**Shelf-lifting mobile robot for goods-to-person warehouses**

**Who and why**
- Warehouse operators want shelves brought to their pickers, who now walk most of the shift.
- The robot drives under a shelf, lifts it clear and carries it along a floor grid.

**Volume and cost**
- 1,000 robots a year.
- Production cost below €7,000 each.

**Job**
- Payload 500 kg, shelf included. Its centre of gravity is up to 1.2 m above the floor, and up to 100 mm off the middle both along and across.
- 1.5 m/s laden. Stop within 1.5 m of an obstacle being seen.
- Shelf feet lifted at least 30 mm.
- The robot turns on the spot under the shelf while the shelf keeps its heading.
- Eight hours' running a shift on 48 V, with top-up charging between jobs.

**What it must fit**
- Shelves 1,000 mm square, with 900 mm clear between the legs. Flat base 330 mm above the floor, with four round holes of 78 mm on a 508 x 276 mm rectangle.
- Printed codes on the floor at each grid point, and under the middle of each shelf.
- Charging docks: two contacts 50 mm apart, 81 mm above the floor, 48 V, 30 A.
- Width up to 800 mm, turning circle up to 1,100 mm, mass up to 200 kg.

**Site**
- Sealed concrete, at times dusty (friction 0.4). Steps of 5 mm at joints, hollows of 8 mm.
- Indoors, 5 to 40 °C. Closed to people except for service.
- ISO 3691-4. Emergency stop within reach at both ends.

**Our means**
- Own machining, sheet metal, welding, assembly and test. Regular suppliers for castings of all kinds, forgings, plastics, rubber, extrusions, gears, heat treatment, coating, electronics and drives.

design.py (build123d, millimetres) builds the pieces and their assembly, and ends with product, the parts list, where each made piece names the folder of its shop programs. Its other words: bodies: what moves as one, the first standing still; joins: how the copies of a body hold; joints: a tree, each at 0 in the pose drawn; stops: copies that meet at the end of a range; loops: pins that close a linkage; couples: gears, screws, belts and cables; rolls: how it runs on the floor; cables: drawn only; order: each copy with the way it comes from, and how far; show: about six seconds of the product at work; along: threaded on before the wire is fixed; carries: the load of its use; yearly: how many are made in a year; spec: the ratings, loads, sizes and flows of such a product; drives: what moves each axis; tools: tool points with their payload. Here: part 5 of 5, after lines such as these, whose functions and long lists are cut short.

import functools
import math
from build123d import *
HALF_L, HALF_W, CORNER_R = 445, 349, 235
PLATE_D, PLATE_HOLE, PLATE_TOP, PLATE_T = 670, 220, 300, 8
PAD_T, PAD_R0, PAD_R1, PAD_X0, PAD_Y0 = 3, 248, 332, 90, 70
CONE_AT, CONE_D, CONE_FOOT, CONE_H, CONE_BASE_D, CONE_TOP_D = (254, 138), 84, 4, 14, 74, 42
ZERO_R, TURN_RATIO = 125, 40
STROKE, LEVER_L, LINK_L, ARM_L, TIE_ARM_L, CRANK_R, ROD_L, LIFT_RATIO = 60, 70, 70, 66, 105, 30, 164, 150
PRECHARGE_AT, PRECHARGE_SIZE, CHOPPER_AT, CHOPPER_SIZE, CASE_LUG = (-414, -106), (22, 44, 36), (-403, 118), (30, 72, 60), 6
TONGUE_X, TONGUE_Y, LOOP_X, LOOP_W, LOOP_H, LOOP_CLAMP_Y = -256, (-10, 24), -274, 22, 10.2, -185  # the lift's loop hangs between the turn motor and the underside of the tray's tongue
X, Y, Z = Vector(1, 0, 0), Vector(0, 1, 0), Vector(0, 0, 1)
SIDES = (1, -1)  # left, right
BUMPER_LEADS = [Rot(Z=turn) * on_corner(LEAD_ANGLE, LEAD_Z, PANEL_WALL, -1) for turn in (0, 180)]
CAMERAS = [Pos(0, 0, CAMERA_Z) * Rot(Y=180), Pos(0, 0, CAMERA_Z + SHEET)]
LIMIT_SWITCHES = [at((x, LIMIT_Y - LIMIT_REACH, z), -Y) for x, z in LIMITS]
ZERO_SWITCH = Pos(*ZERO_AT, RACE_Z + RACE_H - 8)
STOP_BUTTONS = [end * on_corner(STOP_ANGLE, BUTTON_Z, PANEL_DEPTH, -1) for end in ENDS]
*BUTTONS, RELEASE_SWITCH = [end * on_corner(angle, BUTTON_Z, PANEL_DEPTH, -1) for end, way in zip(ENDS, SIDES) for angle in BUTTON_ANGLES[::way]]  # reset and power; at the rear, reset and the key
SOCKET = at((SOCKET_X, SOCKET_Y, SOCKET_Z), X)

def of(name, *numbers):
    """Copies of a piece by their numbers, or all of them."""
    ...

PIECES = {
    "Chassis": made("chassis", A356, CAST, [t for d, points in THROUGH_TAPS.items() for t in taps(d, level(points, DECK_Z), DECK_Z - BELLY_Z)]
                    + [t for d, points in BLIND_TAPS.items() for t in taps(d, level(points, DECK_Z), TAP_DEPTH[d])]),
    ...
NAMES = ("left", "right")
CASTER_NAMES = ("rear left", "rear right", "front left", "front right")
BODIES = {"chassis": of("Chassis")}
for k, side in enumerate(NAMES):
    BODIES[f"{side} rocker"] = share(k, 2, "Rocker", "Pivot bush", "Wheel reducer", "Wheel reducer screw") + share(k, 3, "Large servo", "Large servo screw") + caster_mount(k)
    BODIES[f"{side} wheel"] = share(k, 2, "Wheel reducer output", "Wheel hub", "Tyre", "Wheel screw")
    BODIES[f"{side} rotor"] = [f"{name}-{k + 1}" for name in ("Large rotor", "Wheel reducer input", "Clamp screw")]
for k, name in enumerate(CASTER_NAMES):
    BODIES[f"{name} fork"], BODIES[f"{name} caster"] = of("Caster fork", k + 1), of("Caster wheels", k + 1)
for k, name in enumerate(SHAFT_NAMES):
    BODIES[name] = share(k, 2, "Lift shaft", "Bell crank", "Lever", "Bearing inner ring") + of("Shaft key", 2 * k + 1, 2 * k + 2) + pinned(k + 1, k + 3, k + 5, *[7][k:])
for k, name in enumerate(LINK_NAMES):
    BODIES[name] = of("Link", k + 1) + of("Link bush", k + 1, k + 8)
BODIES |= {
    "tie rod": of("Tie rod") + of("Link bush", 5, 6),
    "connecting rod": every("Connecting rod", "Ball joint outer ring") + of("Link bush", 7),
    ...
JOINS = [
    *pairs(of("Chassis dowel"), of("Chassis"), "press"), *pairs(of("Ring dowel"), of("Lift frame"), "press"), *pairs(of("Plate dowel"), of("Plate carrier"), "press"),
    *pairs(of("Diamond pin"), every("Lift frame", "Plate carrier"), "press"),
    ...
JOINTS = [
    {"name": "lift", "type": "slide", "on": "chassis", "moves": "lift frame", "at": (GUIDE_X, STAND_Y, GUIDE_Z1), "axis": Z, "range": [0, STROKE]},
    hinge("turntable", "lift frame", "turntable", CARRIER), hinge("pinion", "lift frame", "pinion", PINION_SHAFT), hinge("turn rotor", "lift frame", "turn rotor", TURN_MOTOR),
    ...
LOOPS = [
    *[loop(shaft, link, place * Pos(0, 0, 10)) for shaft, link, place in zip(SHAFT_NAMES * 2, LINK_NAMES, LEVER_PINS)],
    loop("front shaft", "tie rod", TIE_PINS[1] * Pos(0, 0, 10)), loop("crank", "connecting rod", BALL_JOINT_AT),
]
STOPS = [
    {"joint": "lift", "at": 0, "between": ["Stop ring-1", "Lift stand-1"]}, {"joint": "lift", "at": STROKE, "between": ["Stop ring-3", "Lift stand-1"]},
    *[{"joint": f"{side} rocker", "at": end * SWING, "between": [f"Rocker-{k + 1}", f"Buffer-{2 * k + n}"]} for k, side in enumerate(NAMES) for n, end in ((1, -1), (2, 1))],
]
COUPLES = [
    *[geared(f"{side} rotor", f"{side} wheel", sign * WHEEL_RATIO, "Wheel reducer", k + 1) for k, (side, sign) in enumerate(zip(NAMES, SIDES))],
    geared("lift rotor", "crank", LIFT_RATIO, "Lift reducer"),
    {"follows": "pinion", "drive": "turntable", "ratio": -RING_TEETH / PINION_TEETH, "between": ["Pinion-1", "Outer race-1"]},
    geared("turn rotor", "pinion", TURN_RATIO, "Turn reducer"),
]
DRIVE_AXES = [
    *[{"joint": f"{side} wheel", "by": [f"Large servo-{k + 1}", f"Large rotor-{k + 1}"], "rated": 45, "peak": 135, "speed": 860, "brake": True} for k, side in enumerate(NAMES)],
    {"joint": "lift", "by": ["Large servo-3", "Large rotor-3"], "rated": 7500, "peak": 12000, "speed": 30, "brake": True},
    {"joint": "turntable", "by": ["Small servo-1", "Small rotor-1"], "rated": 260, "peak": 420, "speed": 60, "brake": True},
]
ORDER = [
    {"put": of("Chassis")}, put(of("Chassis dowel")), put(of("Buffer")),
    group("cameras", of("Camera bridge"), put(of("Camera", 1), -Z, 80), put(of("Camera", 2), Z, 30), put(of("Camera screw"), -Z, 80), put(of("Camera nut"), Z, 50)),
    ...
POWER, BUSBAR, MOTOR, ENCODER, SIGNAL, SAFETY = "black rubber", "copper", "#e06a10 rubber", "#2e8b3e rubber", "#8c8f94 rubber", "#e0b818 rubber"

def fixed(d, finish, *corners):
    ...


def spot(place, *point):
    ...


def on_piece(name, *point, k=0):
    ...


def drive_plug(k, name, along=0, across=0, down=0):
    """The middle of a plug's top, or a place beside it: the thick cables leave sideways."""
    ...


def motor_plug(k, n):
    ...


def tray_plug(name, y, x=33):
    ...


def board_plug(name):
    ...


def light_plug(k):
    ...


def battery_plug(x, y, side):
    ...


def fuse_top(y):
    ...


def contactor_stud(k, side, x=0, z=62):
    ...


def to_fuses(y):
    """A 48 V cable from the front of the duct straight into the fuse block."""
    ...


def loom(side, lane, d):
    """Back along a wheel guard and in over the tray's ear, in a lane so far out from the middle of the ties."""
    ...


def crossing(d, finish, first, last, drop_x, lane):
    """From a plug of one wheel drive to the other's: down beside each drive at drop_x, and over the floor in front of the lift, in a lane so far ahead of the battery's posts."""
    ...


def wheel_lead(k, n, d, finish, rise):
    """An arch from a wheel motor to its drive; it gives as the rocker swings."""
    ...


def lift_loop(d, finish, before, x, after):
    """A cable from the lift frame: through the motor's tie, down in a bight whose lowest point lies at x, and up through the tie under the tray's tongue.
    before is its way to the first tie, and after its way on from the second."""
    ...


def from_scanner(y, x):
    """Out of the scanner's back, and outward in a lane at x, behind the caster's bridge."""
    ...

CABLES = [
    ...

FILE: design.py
    fixed(11, POWER, drive_plug(1, "supply"), (255, -285, 191), (255, -204, 191), (255, -204, 109), (255, -129, 109), (145, -106, 54), *to_fuses(-106)),  # right wheel drive
    fixed(11, POWER, fuse_top(20), (-334, -67, 130), (-365, 16, 144.5), drive_plug(2, "supply", 11, 0, 7)),  # lift drive
    fixed(9, POWER, fuse_top(34), (-334, -53, 129), (-320, 19, 144.5), drive_plug(3, "supply", 11, 0, 7)),  # turntable drive
    fixed(9, POWER, on_piece("Fuse block", -12, 42, 28), (-334, 4, 74), (-396, 4, 94), on_piece("Brake chopper", 7, -36, 48)),  # brake chopper
    fixed(3, BUSBAR, fuse_top(-36), (-334, -123, 119), (-378, -123, 119), contactor_stud(0, -1)),  # to the drive contactor
    fixed(3, BUSBAR, contactor_stud(0, 1), (-378, -101, 119), (-334, -101, 119), fuse_top(-14)),  # from the drive contactor
    fixed(3, POWER, contactor_stud(0, -1, -5, 58), (-414, -123, 104), (-414, -123, 92), on_piece("Precharge relay", 0, -17, PRECHARGE_SIZE[2])),  # to the precharge relay
    fixed(3, POWER, contactor_stud(0, 1, -5, 58), (-385, -101, 104), (-414, -101, 104), on_piece("Precharge relay", 0, 5, PRECHARGE_SIZE[2])),  # from the precharge relay
    fixed(6, POWER, on_piece("Charge contact", 0, 0, -38) + Z * 4, (-403, 25, 93), (-378, 10, 130), (-378, -27, 130), contactor_stud(1, 1)),  # charging, plus
    fixed(6, POWER, contactor_stud(1, -1), (-378, -49, 130), (-334, -80, 128), fuse_top(7)),  # from the charging contactor
    fixed(6, POWER, on_piece("Charge contact", 0, 0, -38, k=1) + Z * 4, (-403, -25, 108), (-403, -91, 108), (-334, -91, 108), fuse_top(-4)),  # charging, minus
    fixed(6, POWER, on_piece("Fuse block", 0, -42, 30), (-322, -154, 76), (-287, -133, 194), (-298, 55, 255), (-319, 101, 257), tray_plug("Converter", 9)),  # converter
    fixed(4, SIGNAL, spot(BUTTONS[1], 0, 0, -30), (252, -171, 147), (223, -170.5, 147), (216, -8, 182), battery_plug(-10, -8, 1)),  # power button
    # Motors
    *[wheel_lead(k, 0, 12, MOTOR, 4) for k in range(2)],  # wheel motors
    *[wheel_lead(k, 1, 5, ENCODER, 10) for k in range(2)],  # wheel encoders
    fixed(12, MOTOR, motor_plug(2, 0), (-320, -125, 106), (-320, -13, 106), (-414, -13, 106), (-416, 85, 144.5), drive_plug(2, "motor", 0, -8, 7)),  # lift motor
    fixed(5, ENCODER, motor_plug(2, 1), (-279, -167, 106), (-365, 60, 175), drive_plug(2, "encoder")),  # lift encoder
    lift_loop(10, MOTOR, [motor_plug(3, 0) + (9, 9, 0), (-252.5, -182, 187)], -266, [(LOOP_X + 5, 68, 191), (-320, 85, 181), drive_plug(3, "motor")]),  # turn motor
    lift_loop(5, ENCODER, [motor_plug(3, 1) + (11.5, 9, 6), (-250, -243, 193), (-250, -220, 203), (-250, -182, 203)], -274,
              [(LOOP_X - 3, 36, 193.5), (-320, 60, 169), drive_plug(3, "encoder")]),  # turn encoder
    # CAN
    fixed(4, SIGNAL, tray_plug("Controller", 36), (-319, -69, 260), (-306, -37, 258), (-288, 88, 195), (-320, 129, 176), drive_plug(3, "bus", 6)),  # controller to turntable drive
    fixed(4, SIGNAL, drive_plug(3, "bus", -6), (-320, 141, 166), (-365, 141, 166), drive_plug(2, "bus", -6)),  # on to the lift drive
    fixed(4, SIGNAL, drive_plug(1, "bus", -6), (149, -285, 165), (195, -293, 191), (195, -293, 218), *loom(-1, -7, 4), (-307, -205, 201), (-319, -176, 260), (-319, -153, 260), tray_plug("Controller", -48)),  # controller to right wheel drive
    crossing(4, SIGNAL, drive_plug(1, "bus", 6), drive_plug(0, "bus", -6), 155, 15),  # on to the left wheel drive
    fixed(4, SIGNAL, drive_plug(0, "bus", 6), (161, 285, 164), (216, 145, 193), (216, 8, 193), battery_plug(-10, 8, 1)),  # on to the battery
    # Controller
    fixed(5, SIGNAL, *from_scanner(-27, 281), (277, -288, 160), (186, -298, 218.5), *loom(-1, -2, 5), (-312, -181, 201.5), (-312, -181, 262), (-319, -141, 263), tray_plug("Controller", -36)),  # scanner
    fixed(5, SIGNAL, spot(CAMERAS[0], 0, -34, 15), (0, -81, 89), (-31, -83.5, 53.5), (-289, -83.5, 53.5), (-290, -103, 101), (-281, -127, 186), (-288, -116, 261), (-319, -117, 263), tray_plug("Controller", -12)),  # floor camera
    fixed(5, SIGNAL, spot(CAMERAS[1], 0, -34, 15), (0, -44, 121), (-17, -88.5, 53.5), (-289, -88.5, 53.5), (-282, -95, 78), (-285, -150, 200), (-285, -130, 260), (-319, -129, 263), tray_plug("Controller", -24)),  # shelf camera
    fixed(5, SIGNAL, spot(SOCKET, 0, 0, -22), (268, 247, 85), (199, 288.5, 218.5), *loom(1, -11.5, 5), (-302.5, 210, 201.5), (-302, 139, 232), (-319, -57, 266), tray_plug("Controller", 48)),  # service socket
    fixed(4, SIGNAL, *from_scanner(21, 275), (294, 276, 161), (190, 293, 218), *loom(1, -7, 4), (-307, 205, 206), (-307, 177, 242), (-295, 150, 272), (-326, -70, 275), tray_plug("Controller", 12)),  # field select
    # Interface board
    fixed(4, SIGNAL, tray_plug("Converter", -15), (-319, 77, 252), (-397, 30, 235), board_plug("Supply")),  # 24 V
    fixed(4, SIGNAL, board_plug("Controller"), (-397, -9, 237), (-319, -81, 263), tray_plug("Controller", 24)),  # controller
    fixed(4, SIGNAL, board_plug("Safety relay"), (-397, 17, 220), (-324, 126, 267), tray_plug("Safety relay", -17, 28)),  # safety relay
    fixed(4, SIGNAL, board_plug("Charge contactor"), (-397, 4, 223), (-431, 4, 223), (-378, -2, 76), on_piece("Contactor", 0, 21, 30, k=1)),  # charging contactor
    fixed(4, SIGNAL, light_plug(0), (374.5, 247, 186), (190, 297, 218), *loom(1, -3, 4), (-311, 211, 201), (-298, 125, 226), (-312, -9, 226), (-307, -9, 210), board_plug("Front left light")),  # front left light
    fixed(4, SIGNAL, light_plug(1), (374.5, -247, 186), (182, -288.5, 218), *loom(-1, -11.5, 4), (-302.5, -212, 201), (-302.5, -63, 221), (-307, -22, 222), board_plug("Front right light")),  # front right light
    fixed(4, SIGNAL, light_plug(2), (-374.5, -247, 186), (-409, -131, 215), (-397, -22, 223), board_plug("Rear right light")),  # rear right light
    fixed(4, SIGNAL, light_plug(3), (-374.5, 247, 186), (-407, 141, 214), (-397, 43, 223), board_plug("Rear left light")),  # rear left light
    fixed(4, SIGNAL, spot(BUTTONS[0], 0, 0, -30), (343, -240.5, 150), (194, -303, 218), *loom(-1, 3, 4), (-317, -210, 201), (-298, -156, 226), (-307, 4, 226), board_plug("Reset button")),  # front reset button
    fixed(4, SIGNAL, on_piece("Speaker", 0, -20, 24), (178, -40, 70), (63, -86, 59), (28, -86, 59), (-18, -89, 61), (-86, -86, 58), (-255, -86, 58), (-283, -27, 139), (-289, -22, 200), (-280, -20, 220), (-307, 17, 222), board_plug("Speaker")),  # speaker
    lift_loop(3, SIGNAL, [spot(ZERO_SWITCH, 0, 0, -50), (-ZERO_R, 0, 206), (-177, -40, 206), (-177, -170, 206), (-177, -200, 152), (-249, -200, 152), (-249, -200, 174), (-249, -182, 174)], -281,
              [(LOOP_X - 8, 33, 194.5), (-282, 30, 219), (-307, 30, 219), board_plug("Zero switch")]),  # zero switch
    fixed(4, SIGNAL, spot(LIMIT_SWITCHES[0], 0, 0, -50), (-182.5, 200, 102), (-220, 186, 189), (-307, 43, 228), board_plug("Lower switch")),  # lower limit
    fixed(4, SIGNAL, spot(LIMIT_SWITCHES[1], 0, 0, -50), (-242, 198, 102.5), (-242, 198, 159), (-300, 54, 222), (-324, 54, 222), board_plug("Upper switch")),  # upper limit
    # Stop circuit
    fixed(4, SAFETY, spot(STOP_BUTTONS[0], 0, 0, -50), (350, -198.5, 149.5), (205, -307.5, 218), *loom(-1, 7.5, 4), (-321.5, -190, 201), (-311, -155, 266), (-314, 126, 261), tray_plug("Safety relay", -17, 38)),  # front stop button
    fixed(4, SAFETY, spot(STOP_BUTTONS[1], 0, 0, -50), (-339.5, 192, 149), (-339, 192, 260), (-324, 154, 262), tray_plug("Safety relay", 11, 28)),  # rear stop button
    fixed(3, SAFETY, spot(BUMPER_LEADS[0], 0, 0, 3), spot(BUMPER_LEADS[0], 0, 0, -25), (189, -311.5, 217.5), *loom(-1, 11.5, 3), (-325.5, -196, 200.5), (-325.5, -196, 253), (-325, 100, 253), (-314, 132, 260), tray_plug("Safety relay", -11, 38)),  # front bumper
    fixed(3, SAFETY, spot(BUMPER_LEADS[1], 0, 0, 3), spot(BUMPER_LEADS[1], 0, 0, -25), (-284, 236, 240), (-314, 146, 260), tray_plug("Safety relay", 3, 38)),  # rear bumper
    fixed(4, SAFETY, *from_scanner(27, 281), (300, 273, 170), (184, 302.5, 218), *loom(1, 2.5, 4), (-316.5, 205, 201), (-314, 175, 262), (-314, 152, 262), tray_plug("Safety relay", 9, 38)),  # scanner
    *[fixed(4, SAFETY, *from_scanner(side * 15, 269), (269, side * 225, 168), (238, side * 262, 172), drive_plug(k, "encoder", 8) + Z * 20, drive_plug(k, "encoder", 8)) for k, side in enumerate(SIDES)],  # wheel speeds
    fixed(4, SAFETY, spot(BUTTONS[2], 0, 0, -30), (-314, 255, 152), (-288, 223, 228), (-296, 158, 255), (-312, 141, 273), tray_plug("Safety relay", -4, 38)),  # rear reset button
    fixed(4, SAFETY, tray_plug("Converter", -4), (-319, 88, 262), (-324, 132, 262), tray_plug("Safety relay", -11, 28)),  # 24 V for the brakes
    fixed(4, SAFETY, spot(RELEASE_SWITCH, 0, 0, -30), (-342, 239, 150), (-324, 214, 262), (-324, 160, 262), tray_plug("Safety relay", 17, 28)),  # release switch
    fixed(4, SAFETY, on_piece("Contactor", 0, -21, 30), (-378, -152, 76), (-288, -108, 196), (-300, 106, 262), (-324, 137, 262), tray_plug("Safety relay", -6, 28)),  # drive contactor
    fixed(3, SAFETY, on_piece("Precharge relay", -4, 16, PRECHARGE_SIZE[2]), (-418, -90, 200), (-324, 142, 261), tray_plug("Safety relay", -1, 28)),  # precharge relay
    fixed(6, SAFETY, drive_plug(0, "stop", 6), (186, 285, 157), (210, 309, 219), *loom(1, 9, 6), (-323, 187, 202), (-360, 187, 267), (-314, 159, 269), tray_plug("Safety relay", 16, 38)),  # stop line to the left wheel drive
    crossing(6, SAFETY, drive_plug(0, "stop", -6), drive_plug(1, "stop"), 208, 10),  # on to the right wheel drive
    fixed(6, SAFETY, tray_plug("Safety relay", 5, 28), (-324, 148, 269), (-288, 116, 267), (-288, 116, 176), (-365, 116, 176), drive_plug(2, "stop", -6)),  # stop line to the lift drive
    fixed(6, SAFETY, drive_plug(2, "stop", 6), (-365, 104, 173), (-320, 104, 173), drive_plug(3, "stop", 6)),  # on to the turntable drive
]

product = {
    "name": "Shelf-lifting warehouse robot",
    "yearly": 1000,
    "pieces": PIECES, "bodies": BODIES, "joins": JOINS, "joints": JOINTS, "loops": LOOPS, "stops": STOPS, "couples": COUPLES, "drives": DRIVE_AXES,
    "tools": [{"on": "Ring plate-1", "at": [0, 0, PLATE_TOP], "payload_kg": 500}],
    "carries": [{"on": of("Pad"), "newtons": 4900}],
    "rolls": {"along": X, "wheels": [[f"{side} wheel", f"Tyre-{k + 1}"] for k, side in enumerate(NAMES)] + [[f"{name} caster", f"Caster wheels-{k + 1}"] for k, name in enumerate(CASTER_NAMES)]},
    "cables": CABLES,
    "order": ORDER,
    "show": [{"light": True, "seconds": 0.3}, {"move": {"roll": 400}, "seconds": 1.3}, {"move": {"lift": STROKE}, "seconds": 1.6}, {"move": {"turntable": 137}, "seconds": 1.8},
             {"move": {"roll": 0}, "seconds": 1.3}, {"move": {"lift": 0}, "seconds": 1.3}],
    "spec": {"size": [2 * HALF_L + 11, 2 * HALF_W + 11, PLATE_TOP + PAD_T + CONE_H], "grams": 170000,
             "volts": 48, "run_hours": 8},
}
